**Kick-off: reusable laboratory chromatography column**

Protein and natural-products labs need a refillable glass column for separating mixtures on packed media. They pack it themselves, pump liquid through it for days, then empty, wash and refill it. We expect to make 2,000 a year.

**Bed**
- 50 to 65 mL of packing, at least 100 mm tall, at the same height after every refill. No adjustment is needed.
- Holds back media of 40 µm and larger.
- The whole bed is visible, and its height can be read to within 10 mm while packing.
- No more than 0.3 mL of open passage between each line and the bed, and no crevice beside the bed where sample can linger.

**Duty**
- Continuous running at up to 9 bar, from a 4 °C cold room to a 35 °C lab.
- Every column must pass a proof test at 1.5 times running pressure.
- Water, buffers from pH 2 to 12, and ethanol. No metal may touch the liquid. Cleaning is chemical; autoclaving isn't required.

**Handling**
- One person opens, empties and closes either end without tools. No push or pull exceeds 70 N.
- The user can replace a blocked filter.

**Interfaces**
- Each end has a 1/4-28 UNF flat-bottom port, with its floor 6.4 to 8.5 mm down. It takes a standard nut and a ferrule 5 mm across, on a line 1.59 mm outside and 0.8 mm inside.
- The column stands upright in a padded laboratory clamp that opens from 20 to 40 mm and grips the glass.

**Size**
- At most 250 mm long and 50 mm across at the widest point, because columns stand side by side in racks.
- At most 250 g empty.

Processes and suppliers are open.

# The design

**What the pressure and the bed ask for**

At a 120 mm bed, 50 to 65 mL means a bore between 23.0 and 26.3 mm. I take 25 mm: 491 mm² × 120 mm = 58.9 mL, or 4.91 mL per cm.

The brief asks for 9 bar. I design for 10.3 bar, the common 150 psi rating, and for up to 40 °C. Each end is then pushed out with 1.03 MPa × 491 mm² = 506 N, for days at a time. That steady thrust on glass and plastic shapes most of the column.

**A fixed plug at each end**

An adjustable plunger would suit varying bed heights, but it adds a stem, a lock and length that nobody asked for. I use a fixed plug that stops on the tube's end face. The bed height then depends on the tube and plug lengths, and not on how hard someone tightens a cap.

The tube is 150 mm long and each filter face sits 15 mm inside its end. With caps and ports the column is 220 mm long.

**Holding 506 N on glass**

Tie rods between the caps would carry the thrust, but they would stand where the clamp has to grip. A thread cut in the glass puts sharp roots in tension. A bonded collar relies on adhesive that meets alkali and ethanol for years.

I form a flange on each end of the tube instead, 35.5 mm across with a 45° back. A slit collar sits behind it and carries an M38 × 1.5 thread for the retaining cap. The thrust runs from plug head to cap ceiling, through the thread into the collar, and onto the flange. The collar bears on about 110 mm² of projected area, so 506 / 110 = 4.6 MPa. The cap surrounds the collar, so the slit can't spring open under load.

**The tube**

It is borosilicate glass 3.3, 32 mm outside with a 3.5 mm wall. I aim for no more than about 7 MPa of tension at 10.3 bar. At the bore, 1.03 × (16² + 12.5²) / (16² − 12.5²) = 4.3 MPa. A 2 mm wall would reach 7.0 MPa there and leave nothing in hand.

The flange root has a 3.5 mm radius, as large as the wall. I estimate about 7 MPa there once the flats are allowed for, which has no margin either: the stress must be worked out in full before release, and testing must confirm it.

Flanges, flats, mouth tapers and scale hollows are tooled hot on a glass lathe, and the tube is annealed. The ends are then ground, and the bore is honed and polished to 25 ± 0.02 mm, because the seals depend on it. Eleven enamel marks stand 10 mm apart, from 10 to 110 mm above the lower filter. A scale that started at 30 mm would leave the first 30 mm of packing unmarked, three times the 10 mm allowed. They lie in round-bottomed hollows 0.08 mm deep.

**Sealing without a crevice**

A face gasket would seal only as well as the cap is tightened, and would leave a gap all along the plug. I seal on the bore.

The plug is PTFE, and its front edge is a lip, about 0.8 mm thick just behind the sealing land. Its land is 25.25 mm across, 0.25 mm over the bore. The lip closes the gap right beside the bed, and pressure spreads it. I estimate that it is still 0.11 mm tight at 4 °C.

PTFE creeps, so two FKM O-rings, 21.95 × 1.78 mm, back it up. Their grooves are 22.2 mm across, leaving 1.4 mm for the cord: 21% squeeze. I choose 60 Shore A so that the plug still goes in by hand. The tube's mouth opens to 26.1 mm; the fitted rings stand about 25.8 mm, so they enter before they are squeezed.

**Filter and flow**

The filter is a bought porous polyethylene disc, 23 × 2 mm with 25 µm pores. It presses lightly into the plug behind a small barb, and a notch lets a pick reach it. Two ring channels and six spokes behind it, 1 mm wide and 0.4 mm deep, spread the flow.

A single 1.5 mm hole through the plug would be 40.5 mm long, or 27 diameters, which calls for deep-hole drilling. I drill 2.6 mm from the nose and 1.5 mm from the port, neither deeper than 10 diameters. This costs some volume: 0.16 mL of bore and 0.06 mL of channels. The 1.5 mm end is also too small for the 1.59 mm line to slip into.

**The port**

A 1/4-28 thread cut straight into PTFE would wear each time a line is changed. The plug therefore ends in a 5/16-24 stem, and a separate connection cap screws over it. The cap carries the port thread, and the stem's flat tip is the port floor, 7.5 mm down. The ferrule seals on PTFE and the cap stays dry, so it can be a stiff glass-filled polypropylene.

**Making the plastic pieces**

Each plastic piece is needed 4,000 times a year.

- The plug is turned from rod, since PTFE can't be injection moulded. All seal diameters are cut in one chucking.
- The collar is moulded in PEEK. It opens over the flange at an estimated 0.8% strain and then holds a steady load. Two slides form its thread.
- The retaining cap is moulded in acetal, with an unscrewing core. Grip ribs, flats and thread come out finished.
- The connection cap is moulded with a threaded pin from each end and four side slides for its ribs.

O-rings and filters are bought.

**Order of assembly**

1. Wash and inspect the tube.
2. Spring a collar over each flange, with its lugs on the flats.
3. Fit two O-rings and a filter to each plug.
4. Wet the rings and push each plug in to its stop.
5. Screw on the retaining caps, then the connection caps.
6. Pressure-test, drain and dry.

The retaining cap's 12.5 mm hole passes over the connection cap, 11.4 mm across its ribs, so an end opens without removing that cap.

**Check against the brief**

- Bed: met, about 58.7 mL once the two lips are taken off, and 120 mm tall, set by a solid stop.
- Media of 40 µm: met, with 25 µm pores.
- Visibility: missed by 1.3 mm at each end, where the plug's lip hides the bed, and behind the clamp's jaws. The caps end 5.5 mm beyond the filter faces. Question for the buyer, to be answered before release: may these strips stay hidden, given that the lip holds the filter and seals beside the bed, and that the clamp must grip the glass?
- Scale: met, with marks 10 mm apart from 10 to 110 mm of bed height, so no level up to 120 mm is more than 10 mm from a mark or the lower filter.
- Passage volume: met, 0.22 mL an end, not counting the filter's pores.
- No crevice: the lip closes the gap along the plug, but the filter's barb and notch leave small pockets; to be tested with dye, and reshaped if it lingers.
- 9 bar running and 13.5 bar proof: to be tested. The bore sees 5.6 MPa at proof, and the flange root an estimated 9 MPa. The flange root and creep of the acetal ceiling are the points to watch: creep under the steady 506 N must also be calculated, and the root radius or the 3 mm ceiling enlarged if either falls short.
- 4 to 35 °C: to be tested for leaks at both limits.
- Chemicals: no metal is wetted, and glass, PTFE and polyethylene suit ethanol and buffers from pH 2 to 12, though pH 12 etches glass very slowly. FKM is to be soak-tested in ethanol and at pH 12; if it fails, EPDM rings must replace it.
- Tool-free opening: met, four turns.
- 70 N limit: to be tested. I estimate peaks of 56 N for the plug going in, 55 N coming out and 60 N for pressing in a filter, but O-ring friction varies widely and could take the plug past the limit; the squeeze must then come down. The port must be open: shut, suction could add 50 N to the pull.
- Filter replacement: met, with a pick.
- Ports: met, floor at 7.5 mm.
- Clamp: met, 32 mm glass with 131 mm free between the caps.
- Size: met, 220 mm long and 44.5 mm across.
- Mass: met, about 207 g.

One fault stays open: a fully blocked inlet filter may push past its barb at an estimated 4.6 bar, about half the running pressure. It needs a retainer that holds at 9 bar; until then it must be changed when pressure climbs.

Two trade-offs remain. The PTFE stem is soft: users must hold the connection cap and tighten the nut with fingers only. Polyethylene filters rule out autoclaving.

design.py (build123d, millimetres) builds the pieces and their assembly, and ends with product, the parts list, where each made piece names the folder of its shop programs. Its other words: bodies: what moves as one, the first standing still; joins: how the copies of a body hold; joints: a tree, each at 0 in the pose drawn; stops: copies that meet at the end of a range; order: each copy with the way it comes from, and how far; show: about six seconds of the product at work; stands: false if it is held, hung or bolted down; mounted: what a wall, door or bench holds; tube: a soft hose that may be pinched shut; yearly: how many are made in a year; spec: the ratings, loads, sizes and flows of such a product; tolerances: datums, sizes and fits that matter, by piece.

FILE: design.py
"""Glass chromatography column, 25 mm bore x 150 mm, with two fixed endpieces."""
from math import degrees, pi, radians, sqrt, tan

from build123d import *


DRAFT = 1  # degrees, on the moulded pieces
SLOPE = tan(radians(DRAFT))

# Tube
BORE, TUBE_D, TUBE_L = 25, 32, 150
BORE_TOL = 0.02
BED, BAR = 120, 10.3  # height between the frits; working pressure
LEAD_IN, LEAD_IN_L = 0.55, 1.8  # guides the lip and the O-rings into the bore
FLANGE_D, FLANGE_L, FLANGE_R = 35.5, 4.5, 1  # tooled hot; its 45 degree back takes the end thrust
ROOT_R = (TUBE_D - BORE) / 2
KEY_AF = 32.6  # two flats on each flange key the collar
TICKS, HEAVY_EVERY = range(10, 111, 10), 50  # bed heights above the lower frit
TICK, HEAVY_TICK = (4, 0.8), (5.5, 1.4)  # length, width
TICK_DEPTH = 0.08

# Collar
THREAD_D, THREAD_P = 38, 1.5  # M38 x 1.5
COLLAR_L, COLLAR_CHAMFER, SLIT_W = 6, 1, 1.5
COLLAR_BORE, BORE_CHAMFER = 32.5, 0.5  # clears drawn tube up to 32.4, so that the thread keeps its size
LUG_W, LUG_PLAY = 8, 0.15  # a lug lies on each flat of the flange
HOOK_AF, HOOK_T, HOOK_PLAY = 30.8, 1.2, 0.3  # its hook reaches over the tube's end

# Endpiece, measured outward from the face of its nose
FRIT_D, FRIT_T, FRIT_PRESS = 23, 2, 0.1
FRIT_RELIEF, FRIT_LEAD, FRIT_LEAD_L = 0.1, 0.5, 0.25  # a side; the seat grips only at its floor and leaves the lip free
BARB, BARB_Z, NOTCH_W = 0.2, 1, 3  # the glass closes the barb to 0.33; a pick reaches the frit through the notch
LIP_L = BARB_Z + BARB + FRIT_RELIEF
NOSE_L = (TUBE_L - BED) / 2 + LIP_L
NOSE_D = 24.8
LAND_D, LAND_RAMP, LAND_END = 25.25, 0.5, 1  # first seal: a thin lip that pressure spreads, still 0.11 tight at 4 C
RING_ID, CORD = 21.95, 1.78  # AS568-020 in 60 Shore A, soft enough to go in by hand
GLAND_D, GLAND_W, GLANDS = 22.2, 2.4, (8, 12)  # 21% squeeze, 73% full
HEAD_D, HEAD_L, EDGE = 30, 12, 0.5
GRIP_D, GRIP_W, GRIP_RIM = 25, 7, 3  # finger groove to pull it by
BOSS_D, BOSS_L = 11.5, 3.5
STEM_D, STEM_P, STEM_L = 7.94, 1.058, 12  # 5/16-24 UNF
RUN_OUT, STEM_CHAMFER = 2, 0.7  # the thread runs out, so that no relief weakens the stem
INLET_D = 1.5
PASSAGE_D, PASSAGE_L = 2.6, 26  # wider than the inlet, so that a drill from the nose reaches it
CHANNEL_W, CHANNEL_DEPTH, SPOKES, CHANNEL_RADII = 1, 0.4, 6, (6, 10.3)  # flow spreader
RECESS_L = LIP_L + FRIT_T
HEAD_TOP = NOSE_L + HEAD_L
BOSS_TOP = HEAD_TOP + BOSS_L
STEM_TOP = BOSS_TOP + STEM_L
GRIP_FROM, GRIP_TO = HEAD_TOP - GRIP_RIM - GRIP_W, HEAD_TOP - GRIP_RIM
PASSAGE_Z = RECESS_L + PASSAGE_L
PASSAGE_TIP = PASSAGE_Z + PASSAGE_D / 2 / tan(radians(59))
NOTCH_R = (FRIT_D - CHANNEL_W) / 2
NOTCH_ANGLE = degrees(NOTCH_W / NOTCH_R)

# Retaining cap, measured from its mouth
CAP_L, CAP_D, BULGE_Z, FLANK_R = 24.5, 44.5, 4.5, 36
MOUTH_FILLET, TOP_FILLET = 2.5, 2
BAND_Z, SERRATIONS, SERRATION_DEPTH = 14, 120, 0.3
FLATS, FLAT_R, FLAT_DRAFT = 5, 21.15, 0.6
CEILING_T, CEILING_FILLET, CAP_HOLE_D = 3, 2, 12.5  # the hole passes over the connection cap
MOUTH_D, MOUTH_L, CAP_THREAD_END, CHAMBER_D = 38.4, 0.5, 11, 36

# Connection cap, measured from its base
CONNECTOR_L, CONNECTOR_D, CONNECTOR_TIP_D, WAIST_Z, TIP_FILLET = 19.5, 10.5, 8.6, 10, 0.4
RIBS, RIB_D, OVER_RIBS, RIB_Z, SHORT_RIB_Z = 10, 1.2, 11.4, 5.8, 10
PIPS_Z = (2.4, 4)
PORT_D, PORT_P = 6.35, 0.907  # 1/4-28 UNF flat-bottom port; the stem's tip is its floor
SOCKET_L, PORT_CHAMFER = STEM_L + 0.3, 0.3
SKIRT_D = 8.2  # clears the stem's run-out

# Places, measured from the middle of the tube
FRIT_AT = BED / 2
NOSE_AT = FRIT_AT - LIP_L
CAP_AT = NOSE_AT + HEAD_TOP + CEILING_T - CAP_L
COLLAR_AT = CAP_AT + MOUTH_L
CONNECTOR_AT = NOSE_AT + BOSS_TOP
PORT_FLOOR_AT = NOSE_AT + STEM_TOP
MIDDLE = CONNECTOR_AT + CONNECTOR_L
UP, DOWN = 1, -1
CAP_TURN, CONNECTOR_TURN = {UP: -16, DOWN: -30}, {UP: 7, DOWN: -80}

ON_BASE = (Align.CENTER, Align.CENTER, Align.MIN)

# Outlines as (radius, z) that the machines follow too
SHOULDER_Z, FLANGE_H = TUBE_L / 2 - FLANGE_L, (FLANGE_D - TUBE_D) / 2
FLANGE = [(TUBE_D / 2, SHOULDER_Z), (FLANGE_D / 2, SHOULDER_Z + FLANGE_H), (FLANGE_D / 2, TUBE_L / 2)]
FLANGE_RADII = (ROOT_R, FLANGE_R, FLANGE_R)
MOUTH = [(BORE / 2 + LEAD_IN, TUBE_L / 2), (BORE / 2, TUBE_L / 2 - LEAD_IN_L)]
NOSE = [(NOSE_D / 2, 0), (LAND_D / 2, LAND_RAMP), (LAND_D / 2, LAND_END), (NOSE_D / 2, LAND_END + LAND_RAMP),
        (NOSE_D / 2, NOSE_L), (HEAD_D / 2 - EDGE, NOSE_L), (HEAD_D / 2, NOSE_L + EDGE)]
STEM = [(HEAD_D / 2, HEAD_TOP - EDGE), (HEAD_D / 2 - EDGE, HEAD_TOP), (BOSS_D / 2, HEAD_TOP),
        (BOSS_D / 2, BOSS_TOP - EDGE), (BOSS_D / 2 - EDGE, BOSS_TOP), (STEM_D / 2, BOSS_TOP),
        (STEM_D / 2, STEM_TOP - STEM_CHAMFER), (STEM_D / 2 - STEM_CHAMFER, STEM_TOP)]
RECESS = [(FRIT_D / 2 + FRIT_LEAD, 0), (FRIT_D / 2 + FRIT_RELIEF, FRIT_LEAD_L), (FRIT_D / 2 - BARB, BARB_Z),
          (FRIT_D / 2 + FRIT_RELIEF, LIP_L), ((FRIT_D - FRIT_PRESS) / 2, RECESS_L)]
GRIP = [(HEAD_D / 2, GRIP_FROM - EDGE), (HEAD_D / 2 - EDGE, GRIP_FROM), (GRIP_D / 2, GRIP_FROM),
        (GRIP_D / 2, GRIP_TO), (HEAD_D / 2 - EDGE, GRIP_TO), (HEAD_D / 2, GRIP_TO + EDGE)]
TICK_MARKS = [(height - FRIT_AT, TICK if height % HEAVY_EVERY else HEAVY_TICK) for height in TICKS]
HOOK_Z = TUBE_L / 2 + HOOK_PLAY - COLLAR_AT


def tube_wall():
    """The section through the glass, as (radius, z)."""
    with BuildSketch(mode=Mode.PRIVATE) as wall:
        with BuildLine():
            end = FLANGE + MOUTH
            Polyline(*end, *[(r, -z) for r, z in reversed(end)], close=True)
        make_face()
        for (r, z), radius in zip(FLANGE, FLANGE_RADII):
            fillet([wall.vertices().sort_by_distance((r, side * z))[0] for side in (UP, DOWN)], radius)
    return wall.sketch


def make_tube():
    wall = tube_wall()
    with BuildPart() as tube:
        with BuildSketch(Plane.XZ):
            add(wall)
        revolve(axis=Axis.Z)
        Box(2 * FLANGE_D, KEY_AF, 2 * TUBE_L, mode=Mode.INTERSECT)
        # Ticks: round in section, and running out at both ends
        for z, (length, width) in TICK_MARKS:
            radius, path = width**2 / (8 * TICK_DEPTH), 1 / (2 / TUBE_D - 8 * TICK_DEPTH / length**2)
            with Locations((0, path - TUBE_D / 2 + TICK_DEPTH, z)):
                Torus(path + radius, radius, mode=Mode.SUBTRACT)
    return tube.part


def make_tongue():
    """The room between the collar's lugs, under their hooks."""
    with BuildPart(mode=Mode.PRIVATE) as tongue:
        with BuildSketch(Plane.XY.offset(HOOK_Z)):
            Rectangle(LUG_W, KEY_AF + 2 * LUG_PLAY)
        extrude(amount=-HOOK_Z, taper=-DRAFT)
    return tongue.part


def make_collar():
    """A slit ring that springs over the flange and beds on its back, dry. The cap holds it shut."""
    r, c, bore = THREAD_D / 2, COLLAR_CHAMFER, COLLAR_BORE / 2
    glass, tongue = Pos(0, -COLLAR_AT) * tube_wall(), make_tongue()
    with BuildPart() as collar:
        with BuildSketch(Plane.XZ):
            with BuildLine():
                Polyline((bore + BORE_CHAMFER, 0), (bore, BORE_CHAMFER), (bore, COLLAR_L),
                         (r - c, COLLAR_L), (r, COLLAR_L - c), (r, 0), close=True)
            make_face()
            add(glass, mode=Mode.SUBTRACT)
        revolve(axis=Axis.Z)
        # Two lugs that key it and hook over the tube's end
        with BuildSketch(Plane.XY.offset(COLLAR_L / 2)):
            Circle(r - c)
            Rectangle(LUG_W, THREAD_D, mode=Mode.INTERSECT)
            Rectangle(THREAD_D, HOOK_AF, mode=Mode.SUBTRACT)
        extrude(amount=HOOK_Z + HOOK_T - COLLAR_L / 2, taper=DRAFT)
        add(tongue, mode=Mode.SUBTRACT)
        with BuildSketch(Plane.YZ):
            Trapezoid(SLIT_W, COLLAR_L, 90 - DRAFT, align=(Align.CENTER, Align.MIN))
        extrude(amount=r, mode=Mode.SUBTRACT)
    return collar.part


def make_endpiece():
    with BuildPart() as endpiece:
        with BuildSketch(Plane.XZ):
            with BuildLine():
                Polyline((0, RECESS_L), *reversed(RECESS), *NOSE, *GRIP, *STEM, (0, STEM_TOP), close=True)
            make_face()
            with Locations(*[(GLAND_D / 2, z) for z in GLANDS]):
                Rectangle(CORD, GLAND_W, align=(Align.MIN, Align.CENTER), mode=Mode.SUBTRACT)
        revolve(axis=Axis.Z)
        # Channels behind the frit
        with BuildSketch(Plane.XY.offset(RECESS_L)):
            for radius in reversed(CHANNEL_RADII):
                Circle(radius + CHANNEL_W / 2)
                Circle(radius - CHANNEL_W / 2, mode=Mode.SUBTRACT)
            with PolarLocations(CHANNEL_RADII[-1] / 2, SPOKES):
                Rectangle(CHANNEL_RADII[-1], CHANNEL_W)
        extrude(amount=CHANNEL_DEPTH, mode=Mode.SUBTRACT)
        # Notch in the barb
        with BuildSketch():
            SlotArc(CenterArc((0, 0), NOTCH_R, -NOTCH_ANGLE / 2, NOTCH_ANGLE, mode=Mode.PRIVATE), CHANNEL_W)
        extrude(amount=RECESS_L / 2, mode=Mode.SUBTRACT)
        # The passage, ending in the drill's point, and the inlet in the port floor
        with BuildSketch(Plane.XZ):
            with BuildLine():
                Polyline((0, 0), (PASSAGE_D / 2, 0), (PASSAGE_D / 2, PASSAGE_Z), (0, PASSAGE_TIP), close=True)
            make_face()
        revolve(axis=Axis.Z, mode=Mode.SUBTRACT)
        Cylinder(INLET_D / 2, STEM_TOP, align=ON_BASE, mode=Mode.SUBTRACT)
    return endpiece.part


def flank(z):
    """Radius of the retaining cap's bulge at height z."""
    return CAP_D / 2 - FLANK_R + sqrt(FLANK_R**2 - (z - BULGE_Z) ** 2)


def make_retaining_cap():
    ceiling, band_r = CAP_L - CEILING_T, flank(BAND_Z)
    with BuildPart() as cap:
        with BuildSketch(Plane.XZ) as outline:
            with BuildLine():
                ThreePointArc((flank(0), 0), (CAP_D / 2, BULGE_Z), (band_r, BAND_Z))
                Polyline((band_r, BAND_Z), (band_r - (CAP_L - BAND_Z) * SLOPE, CAP_L),
                         (CAP_HOLE_D / 2, CAP_L), (CAP_HOLE_D / 2 + CEILING_T * SLOPE, ceiling),
                         (CHAMBER_D / 2 - (ceiling - CAP_THREAD_END - THREAD_P) * SLOPE, ceiling),
                         (CHAMBER_D / 2, CAP_THREAD_END + THREAD_P), (THREAD_D / 2, CAP_THREAD_END),
                         (THREAD_D / 2, MOUTH_L), (MOUTH_D / 2, 0), (flank(0), 0))
            make_face()
            for level, radius in ((-2, CEILING_FILLET), (-1, TOP_FILLET), (0, MOUTH_FILLET)):
                fillet(outline.vertices().group_by(Axis.Y)[level].sort_by(Axis.X)[-1], radius)
        revolve(axis=Axis.Z)
        # Flats against rolling, drafted both ways from the parting line at the bulge
        lean = tan(radians(FLAT_DRAFT))
        with BuildPart(mode=Mode.PRIVATE) as flat:
            with BuildSketch(Plane.XZ):
                with BuildLine():
                    Polyline((FLAT_R - BULGE_Z * lean, 0), (FLAT_R, BULGE_Z), (FLAT_R - (BAND_Z - BULGE_Z) * lean, BAND_Z),
                             (CAP_D, BAND_Z), (CAP_D, 0), close=True)
                make_face()
            extrude(amount=CAP_D / 2, both=True)
        with PolarLocations(0, FLATS, start_angle=-90):
            add(flat.part, mode=Mode.SUBTRACT)
        # Ribbed band
        with BuildPart(mode=Mode.PRIVATE) as serration:
            with BuildSketch(Plane.XY.offset(BAND_Z)):
                with Locations((band_r, 0)):
                    RegularPolygon(SERRATION_DEPTH, 4)
            extrude(amount=CAP_L - BAND_Z, dir=(-SLOPE, 0, 1))
        with PolarLocations(0, SERRATIONS):
            add(serration.part, mode=Mode.SUBTRACT)
    return cap.part


def make_rib(start):
    """A round grip rib from height start; it sinks into the connection cap's taper."""
    r = (OVER_RIBS - RIB_D) / 2
    with BuildPart(mode=Mode.PRIVATE) as rib:
        with BuildLine(Plane.XZ):
            if start < WAIST_Z:
                Line((r, start), (r, WAIST_Z))
            TangentArc((r, WAIST_Z), (CONNECTOR_TIP_D / 2 - RIB_D / 2, CONNECTOR_L - 2 * TIP_FILLET), tangent=(0, 1))
        with BuildSketch(Plane.XY.offset(start)):
            with Locations((r, 0)):
                Circle(RIB_D / 2)
        sweep()
        with Locations((r, 0, start)):
            Sphere(RIB_D / 2, arc_size2=0, align=(Align.CENTER, Align.CENTER, Align.MAX))
    return rib.part


def make_connection_cap():
    r, c, step = CONNECTOR_D / 2, PORT_CHAMFER, 360 / RIBS
    long_rib, short_rib = make_rib(RIB_Z), make_rib(SHORT_RIB_Z)
    with BuildPart() as cap:
        with BuildSketch(Plane.XZ) as outline:
            with BuildLine():
                Polyline((0, CONNECTOR_L), (0, 0), (r, 0), (r, WAIST_Z))
                TangentArc((r, WAIST_Z), (CONNECTOR_TIP_D / 2, CONNECTOR_L), tangent=(0, 1))
                Line((CONNECTOR_TIP_D / 2, CONNECTOR_L), (0, CONNECTOR_L))
            make_face()
            fillet(outline.vertices().group_by(Axis.Y)[-1].sort_by(Axis.X)[-1], TIP_FILLET)
        revolve(axis=Axis.Z)
        # Eight long ribs with two pips each; two short ones leave a smooth panel in front
        with PolarLocations(0, RIBS - 2, angular_range=360 - 2 * step):
            with Locations(Rot(0, 0, -step)):
                add(long_rib)
                with Locations(*[((OVER_RIBS - RIB_D) / 2, 0, z) for z in PIPS_Z]):
                    Sphere(RIB_D / 2, rotation=(0, 0, 180))
        with PolarLocations(0, 2, start_angle=-3 * step, angular_range=2 * step):
            add(short_rib)
        with BuildSketch(Plane.XZ):
            with BuildLine():
                Polyline((0, 0), (SKIRT_D / 2 + RUN_OUT * SLOPE, 0), (SKIRT_D / 2, RUN_OUT), (STEM_D / 2, RUN_OUT + c),
                         (STEM_D / 2, SOCKET_L), (PORT_D / 2, SOCKET_L),
                         (PORT_D / 2, CONNECTOR_L - c), (PORT_D / 2 + c, CONNECTOR_L), (0, CONNECTOR_L), close=True)
            make_face()
        revolve(axis=Axis.Z, mode=Mode.SUBTRACT)
    return cap.part


def make_o_ring():
    # Drawn at its free size, into the groove's floor and the glass that squeeze it
    with BuildPart() as ring:
        Torus((RING_ID + CORD) / 2, CORD / 2)
    return ring.part


def make_frit():
    # Liquid passes through its 25 um pores and the packing does not; it is drawn solid
    with BuildPart() as frit:
        Cylinder(FRIT_D / 2, FRIT_T, align=ON_BASE)
    return frit.part


def place(side, out, turn=0):
    """A piece at the upper or lower end, out from the middle, its z pointing outward."""
    return Pos(0, 0, MIDDLE + side * out) * Rot(0, 0, turn) * Rot(0, 0 if side == UP else 180, 0)


if __name__ == "__main__":
    tube, collar, endpiece, frit, o_ring = make_tube(), make_collar(), make_endpiece(), make_frit(), make_o_ring()
    retaining_cap, connection_cap = make_retaining_cap(), make_connection_cap()
    ends = (UP, DOWN)
    assembly = Compound(children=[
        Pos(0, 0, MIDDLE) * tube,  # Tube-1
        *[place(side, COLLAR_AT) * collar for side in ends],  # Collar
        *[place(side, NOSE_AT) * endpiece for side in ends],  # Endpiece
        *[place(side, FRIT_AT) * frit for side in ends],  # Frit
        *[place(side, NOSE_AT + z) * o_ring for side in ends for z in GLANDS],  # O-ring
        *[place(side, CAP_AT, CAP_TURN[side]) * retaining_cap for side in ends],  # Retaining cap
        *[place(side, CONNECTOR_AT, CONNECTOR_TURN[side]) * connection_cap for side in ends],  # Connection cap
    ])


def thread(male, d, pitch, start, end):
    return {"male": male, "d": d, "pitch": pitch, "from": [0, 0, start], "to": [0, 0, end]}


COLLAR_THREADS = [thread(True, THREAD_D, THREAD_P, 0, COLLAR_L)]
CAP_THREADS = [thread(False, THREAD_D, THREAD_P, MOUTH_L, CAP_THREAD_END)]
CONNECTOR_THREADS = [thread(False, STEM_D, STEM_P, RUN_OUT, SOCKET_L), thread(False, PORT_D, PORT_P, CONNECTOR_L, SOCKET_L)]
THREAD_OFF = 360 * COLLAR_L / THREAD_P
CAP_OFF = round(360 * (CAP_L + NOSE_L) / THREAD_P)  # past its thread the cap is only lifted, clear of the drawn endpiece
CONNECTOR_OFF = 360 * (STEM_L - RUN_OUT) / STEM_P
THRUST = round(BAR / 10 * pi * BORE**2 / 4)
ENDS = [("upper", 1, UP), ("lower", 2, DOWN)]


def rings(n):
    return [f"O-ring-{2 * n - 1}", f"O-ring-{2 * n}"]


def joints(end, n, side):
    axis = {"at": [0, 0, MIDDLE + side * NOSE_AT], "axis": [0, 0, side], "comes_out": True}
    return [
        {"name": f"{end} cap", "type": "screw", "on": "tube", "moves": f"{end} cap", **axis,
         "pitch": THREAD_P, "range": [0, CAP_OFF]},
        # The O-rings grip as well as the lip
        {"name": f"{end} endpiece", "type": "turn-slide", "on": "tube", "moves": f"{end} endpiece", **axis,
         "range": [0, NOSE_L], "after": {f"{end} cap": CAP_OFF}, "holds_by": [f"Endpiece-{n}", "Tube-1"]},
        {"name": f"{end} connector", "type": "screw", "on": f"{end} endpiece", "moves": f"{end} connector", **axis,
         "pitch": STEM_P, "range": [0, CONNECTOR_OFF]},
        # Pressed in behind the barb and picked out at the notch, with the endpiece away from the tube
        {"name": f"{end} frit", "type": "slide", "on": f"{end} endpiece", "moves": f"{end} frit", **axis, "axis": [0, 0, -side],
         "range": [0, RECESS_L], "after": {f"{end} cap": CAP_OFF, f"{end} endpiece.slide": NOSE_L},
         "holds_by": [f"Frit-{n}", f"Endpiece-{n}"]},
    ]


def fitting_steps(end, n, side):
    way = [0, 0, side]
    return [
        {"put": [f"Collar-{n}"], "from": way, "travel": 12},
        {"group": f"{end} plug", "steps": [
            {"put": [f"Endpiece-{n}"]},
            *[{"put": [ring], "from": [0, 0, -side], "travel": NOSE_L} for ring in reversed(rings(n))],
            {"put": [f"Frit-{n}"], "from": [0, 0, -side], "travel": 5}]},
        {"put": [f"@{end} plug"], "from": way, "travel": 20},
        {"put": [f"Retaining cap-{n}"], "from": way, "travel": 40},
        {"put": [f"Connection cap-{n}"], "from": way, "travel": 15},
    ]


def hand_acts(end, n, side):
    """Opening and closing one end: forces in N, torques in N mm."""
    cap = {"joint": f"{end} cap", "grip": f"Retaining cap-{n}", "at": [flank(BAND_Z), 0, MIDDLE + side * (CAP_AT + BAND_Z)],
           "hold": "Tube-1", "by": [[f"Retaining cap-{n}", f"{seat}-{n}"] for seat in ("Collar", "Endpiece")], "source": "worked"}
    # Wet, each O-ring drags 19 N and the lip 7
    plug = {"joint": f"{end} endpiece.slide", "grip": f"Endpiece-{n}", "hold": "Tube-1", "source": "worked",
            "by": [[seal, "Tube-1"] for seal in (*rings(n), f"Endpiece-{n}")]}
    under_rim = [HEAD_D / 2 - 2 * EDGE, 0, MIDDLE + side * (NOSE_AT + GRIP_TO)]
    on_head = [(HEAD_D + BOSS_D) / 4, 0, MIDDLE + side * (NOSE_AT + HEAD_TOP)]
    opening = [
        {"act": f"unscrew {end} retaining cap", **cap, "from": 0, "to": THREAD_OFF, "curve": [[0, 500], [20, 60], [60, 5], [THREAD_OFF, 2]]},
        {"act": f"pull {end} endpiece out, rings wet", **plug, "at": under_rim, "from": 0, "to": NOSE_L,
         "curve": [[0, 55], [0.5, 45], [2.7, 45], [3.7, 26], [6.7, 26], [7.7, 7], [13.7, 7], [14.6, 0.4], [NOSE_L, 0.4]]}]
    closing = [
        {"act": f"push {end} endpiece in, port open", **plug, "at": on_head, "from": NOSE_L, "to": 0,
         "curve": [[NOSE_L, 0], [14.6, 0], [13.9, 35], [13.5, 7], [7.7, 7], [7, 37], [6.5, 26], [3.7, 26], [3, 56], [2.5, 45], [0, 45]]},
        {"act": f"screw {end} retaining cap on", **cap, "from": THREAD_OFF, "to": 0, "curve": [[THREAD_OFF, 2], [60, 5], [20, 100], [0, 1000]]}]
    return opening, closing


(OPEN_TOP, CLOSE_TOP), (OPEN_BOTTOM, CLOSE_BOTTOM) = (hand_acts(*end) for end in ENDS)
ACTS = [
    *OPEN_TOP, *OPEN_BOTTOM,
    {"act": "press a new frit in", "joint": "lower frit", "from": RECESS_L, "to": 0, "grip": "Frit-2", "at": [0, 0, MIDDLE - FRIT_AT],
     "hold": "Endpiece-2", "by": [["Frit-2", "Endpiece-2"]], "curve": [[RECESS_L, 0], [2.8, 0], [2.3, 60], [2, 12], [0.1, 15], [0, 30]],
     "source": "worked"},
    *CLOSE_BOTTOM, *CLOSE_TOP,
    {"act": "screw connection cap on", "joint": "upper connector", "from": CONNECTOR_OFF, "to": 0, "grip": "Connection cap-1",
     "at": [CONNECTOR_D / 2, 0, MIDDLE + PORT_FLOOR_AT], "hold": "Tube-1", "by": [["Connection cap-1", "Endpiece-1"]],
     "curve": [[CONNECTOR_OFF, 1], [60, 3], [20, 40], [0, 150]], "source": "worked"},
    {"act": "fitting nut", "mate": "1/4-28 fitting", "from": 1800, "to": 0, "hold": "Connection cap-1", "at": [0, 0, 2 * MIDDLE],
     "by": ["thread friction", "ferrule on the stem's tip"], "curve": [[1800, 1], [120, 3], [45, 80], [0, 250]], "source": "worked"},
]

product = {
    "name": "Glass chromatography column, 25 x 150 mm, two fixed endpieces",
    "yearly": 2000,
    "pieces": {
        "Tube": {"folder": "tube", "material": "borosilicate glass 3.3", "finish": "clear"},
        "Collar": {"folder": "collar", "material": "PEEK", "finish": "#8f8b84 plastic", "threads": COLLAR_THREADS},
        "Endpiece": {"folder": "endpiece", "material": "PTFE", "finish": "#b4b4b0 plastic",
                     "threads": [thread(True, STEM_D, STEM_P, BOSS_TOP + RUN_OUT, STEM_TOP)]},
        "Retaining cap": {"folder": "retaining_cap", "material": "acetal (POM)", "finish": "#ecebe6 plastic", "threads": CAP_THREADS},
        "Connection cap": {"folder": "connection_cap", "material": "PP-GF30", "finish": "#6f9ad8 plastic", "threads": CONNECTOR_THREADS},
        "O-ring": {"bought": f"ORING {RING_ID}x{CORD}", "material": "rubber FKM", "finish": "black rubber"},
        "Frit": {"bought": f"porous polyethylene filter frit {FRIT_D} x {FRIT_T}, 25 um", "material": "HDPE",
                 "finish": "white plastic", "grams": 0.45},
    },
    "bodies": {
        "tube": ["Tube-1", "Collar-1", "Collar-2"],
        **{f"{end} cap": [f"Retaining cap-{n}"] for end, n, _ in ENDS},
        **{f"{end} endpiece": [f"Endpiece-{n}", *rings(n)] for end, n, _ in ENDS},
        **{f"{end} frit": [f"Frit-{n}"] for end, n, _ in ENDS},
        **{f"{end} connector": [f"Connection cap-{n}"] for end, n, _ in ENDS},
    },
    "joins": [[f"Collar-{n}", "Tube-1", "snap"] for _, n, _ in ENDS],
    "joints": [joint for end in ENDS for joint in joints(*end)],
    "stops": [{"joint": f"{end} {joint}", "at": 0, "between": [f"{piece}-{n}", seat]} for end, n, _ in ENDS
              for joint, piece, seat in (("cap", "Retaining cap", f"Endpiece-{n}"), ("endpiece.slide", "Endpiece", "Tube-1"),
                                         ("connector", "Connection cap", f"Endpiece-{n}"), ("frit", "Frit", f"Endpiece-{n}"))],
    "order": [{"put": ["Tube-1"]}, *[step for end in ENDS for step in fitting_steps(*end)]],
    "show": [{"move": {"upper cap": CAP_OFF}, "seconds": 2}, {"move": {"upper endpiece.slide": NOSE_L}, "seconds": 1},
             {"move": {"upper endpiece.slide": 0}, "seconds": 1}, {"move": {"upper cap": 0}, "seconds": 2}],
    "stands": False,  # a laboratory clamp holds the tube upright
    "mounted": ["Tube-1"],
    "tolerances": {
        "Tube": {"features": [{"at": [BORE / 2, 0, 0], "size": [-BORE_TOL, BORE_TOL]}]},
        "Endpiece": {"features": [{"at": [GLAND_D / 2, 0, z], "size": "h8"} for z in GLANDS]},
    },
    "spec": {
        "size": [CAP_D, CAP_D, 2 * MIDDLE], "grams": 207, "bar": BAR, "range_c": [4, 40], "meets": ["water", "ethanol"],
        "mates": [["Connection cap-1", "1/4-28 port"], ["Connection cap-2", "1/4-28 port"]],
        "wetted": ["Tube-1", *[copy for _, n, _ in ENDS for copy in (f"Endpiece-{n}", f"Frit-{n}", *rings(n))]],
        "loads": [{"in": "Tube-1", "bar": BAR},
                  *[{"on": f"Endpiece-{n}", "newtons": THRUST, "way": [0, 0, side], "at": [0, 0, MIDDLE + side * NOSE_AT]}
                    for _, n, side in ENDS]],
        "flows": [{"of": "water", "bar": BAR, "bore": 0.8,
                   "in": [0, 0, MIDDLE + PORT_FLOOR_AT - 1], "out": [0, 0, MIDDLE - PORT_FLOOR_AT + 1]}],
        "acts": ACTS,
    },
}
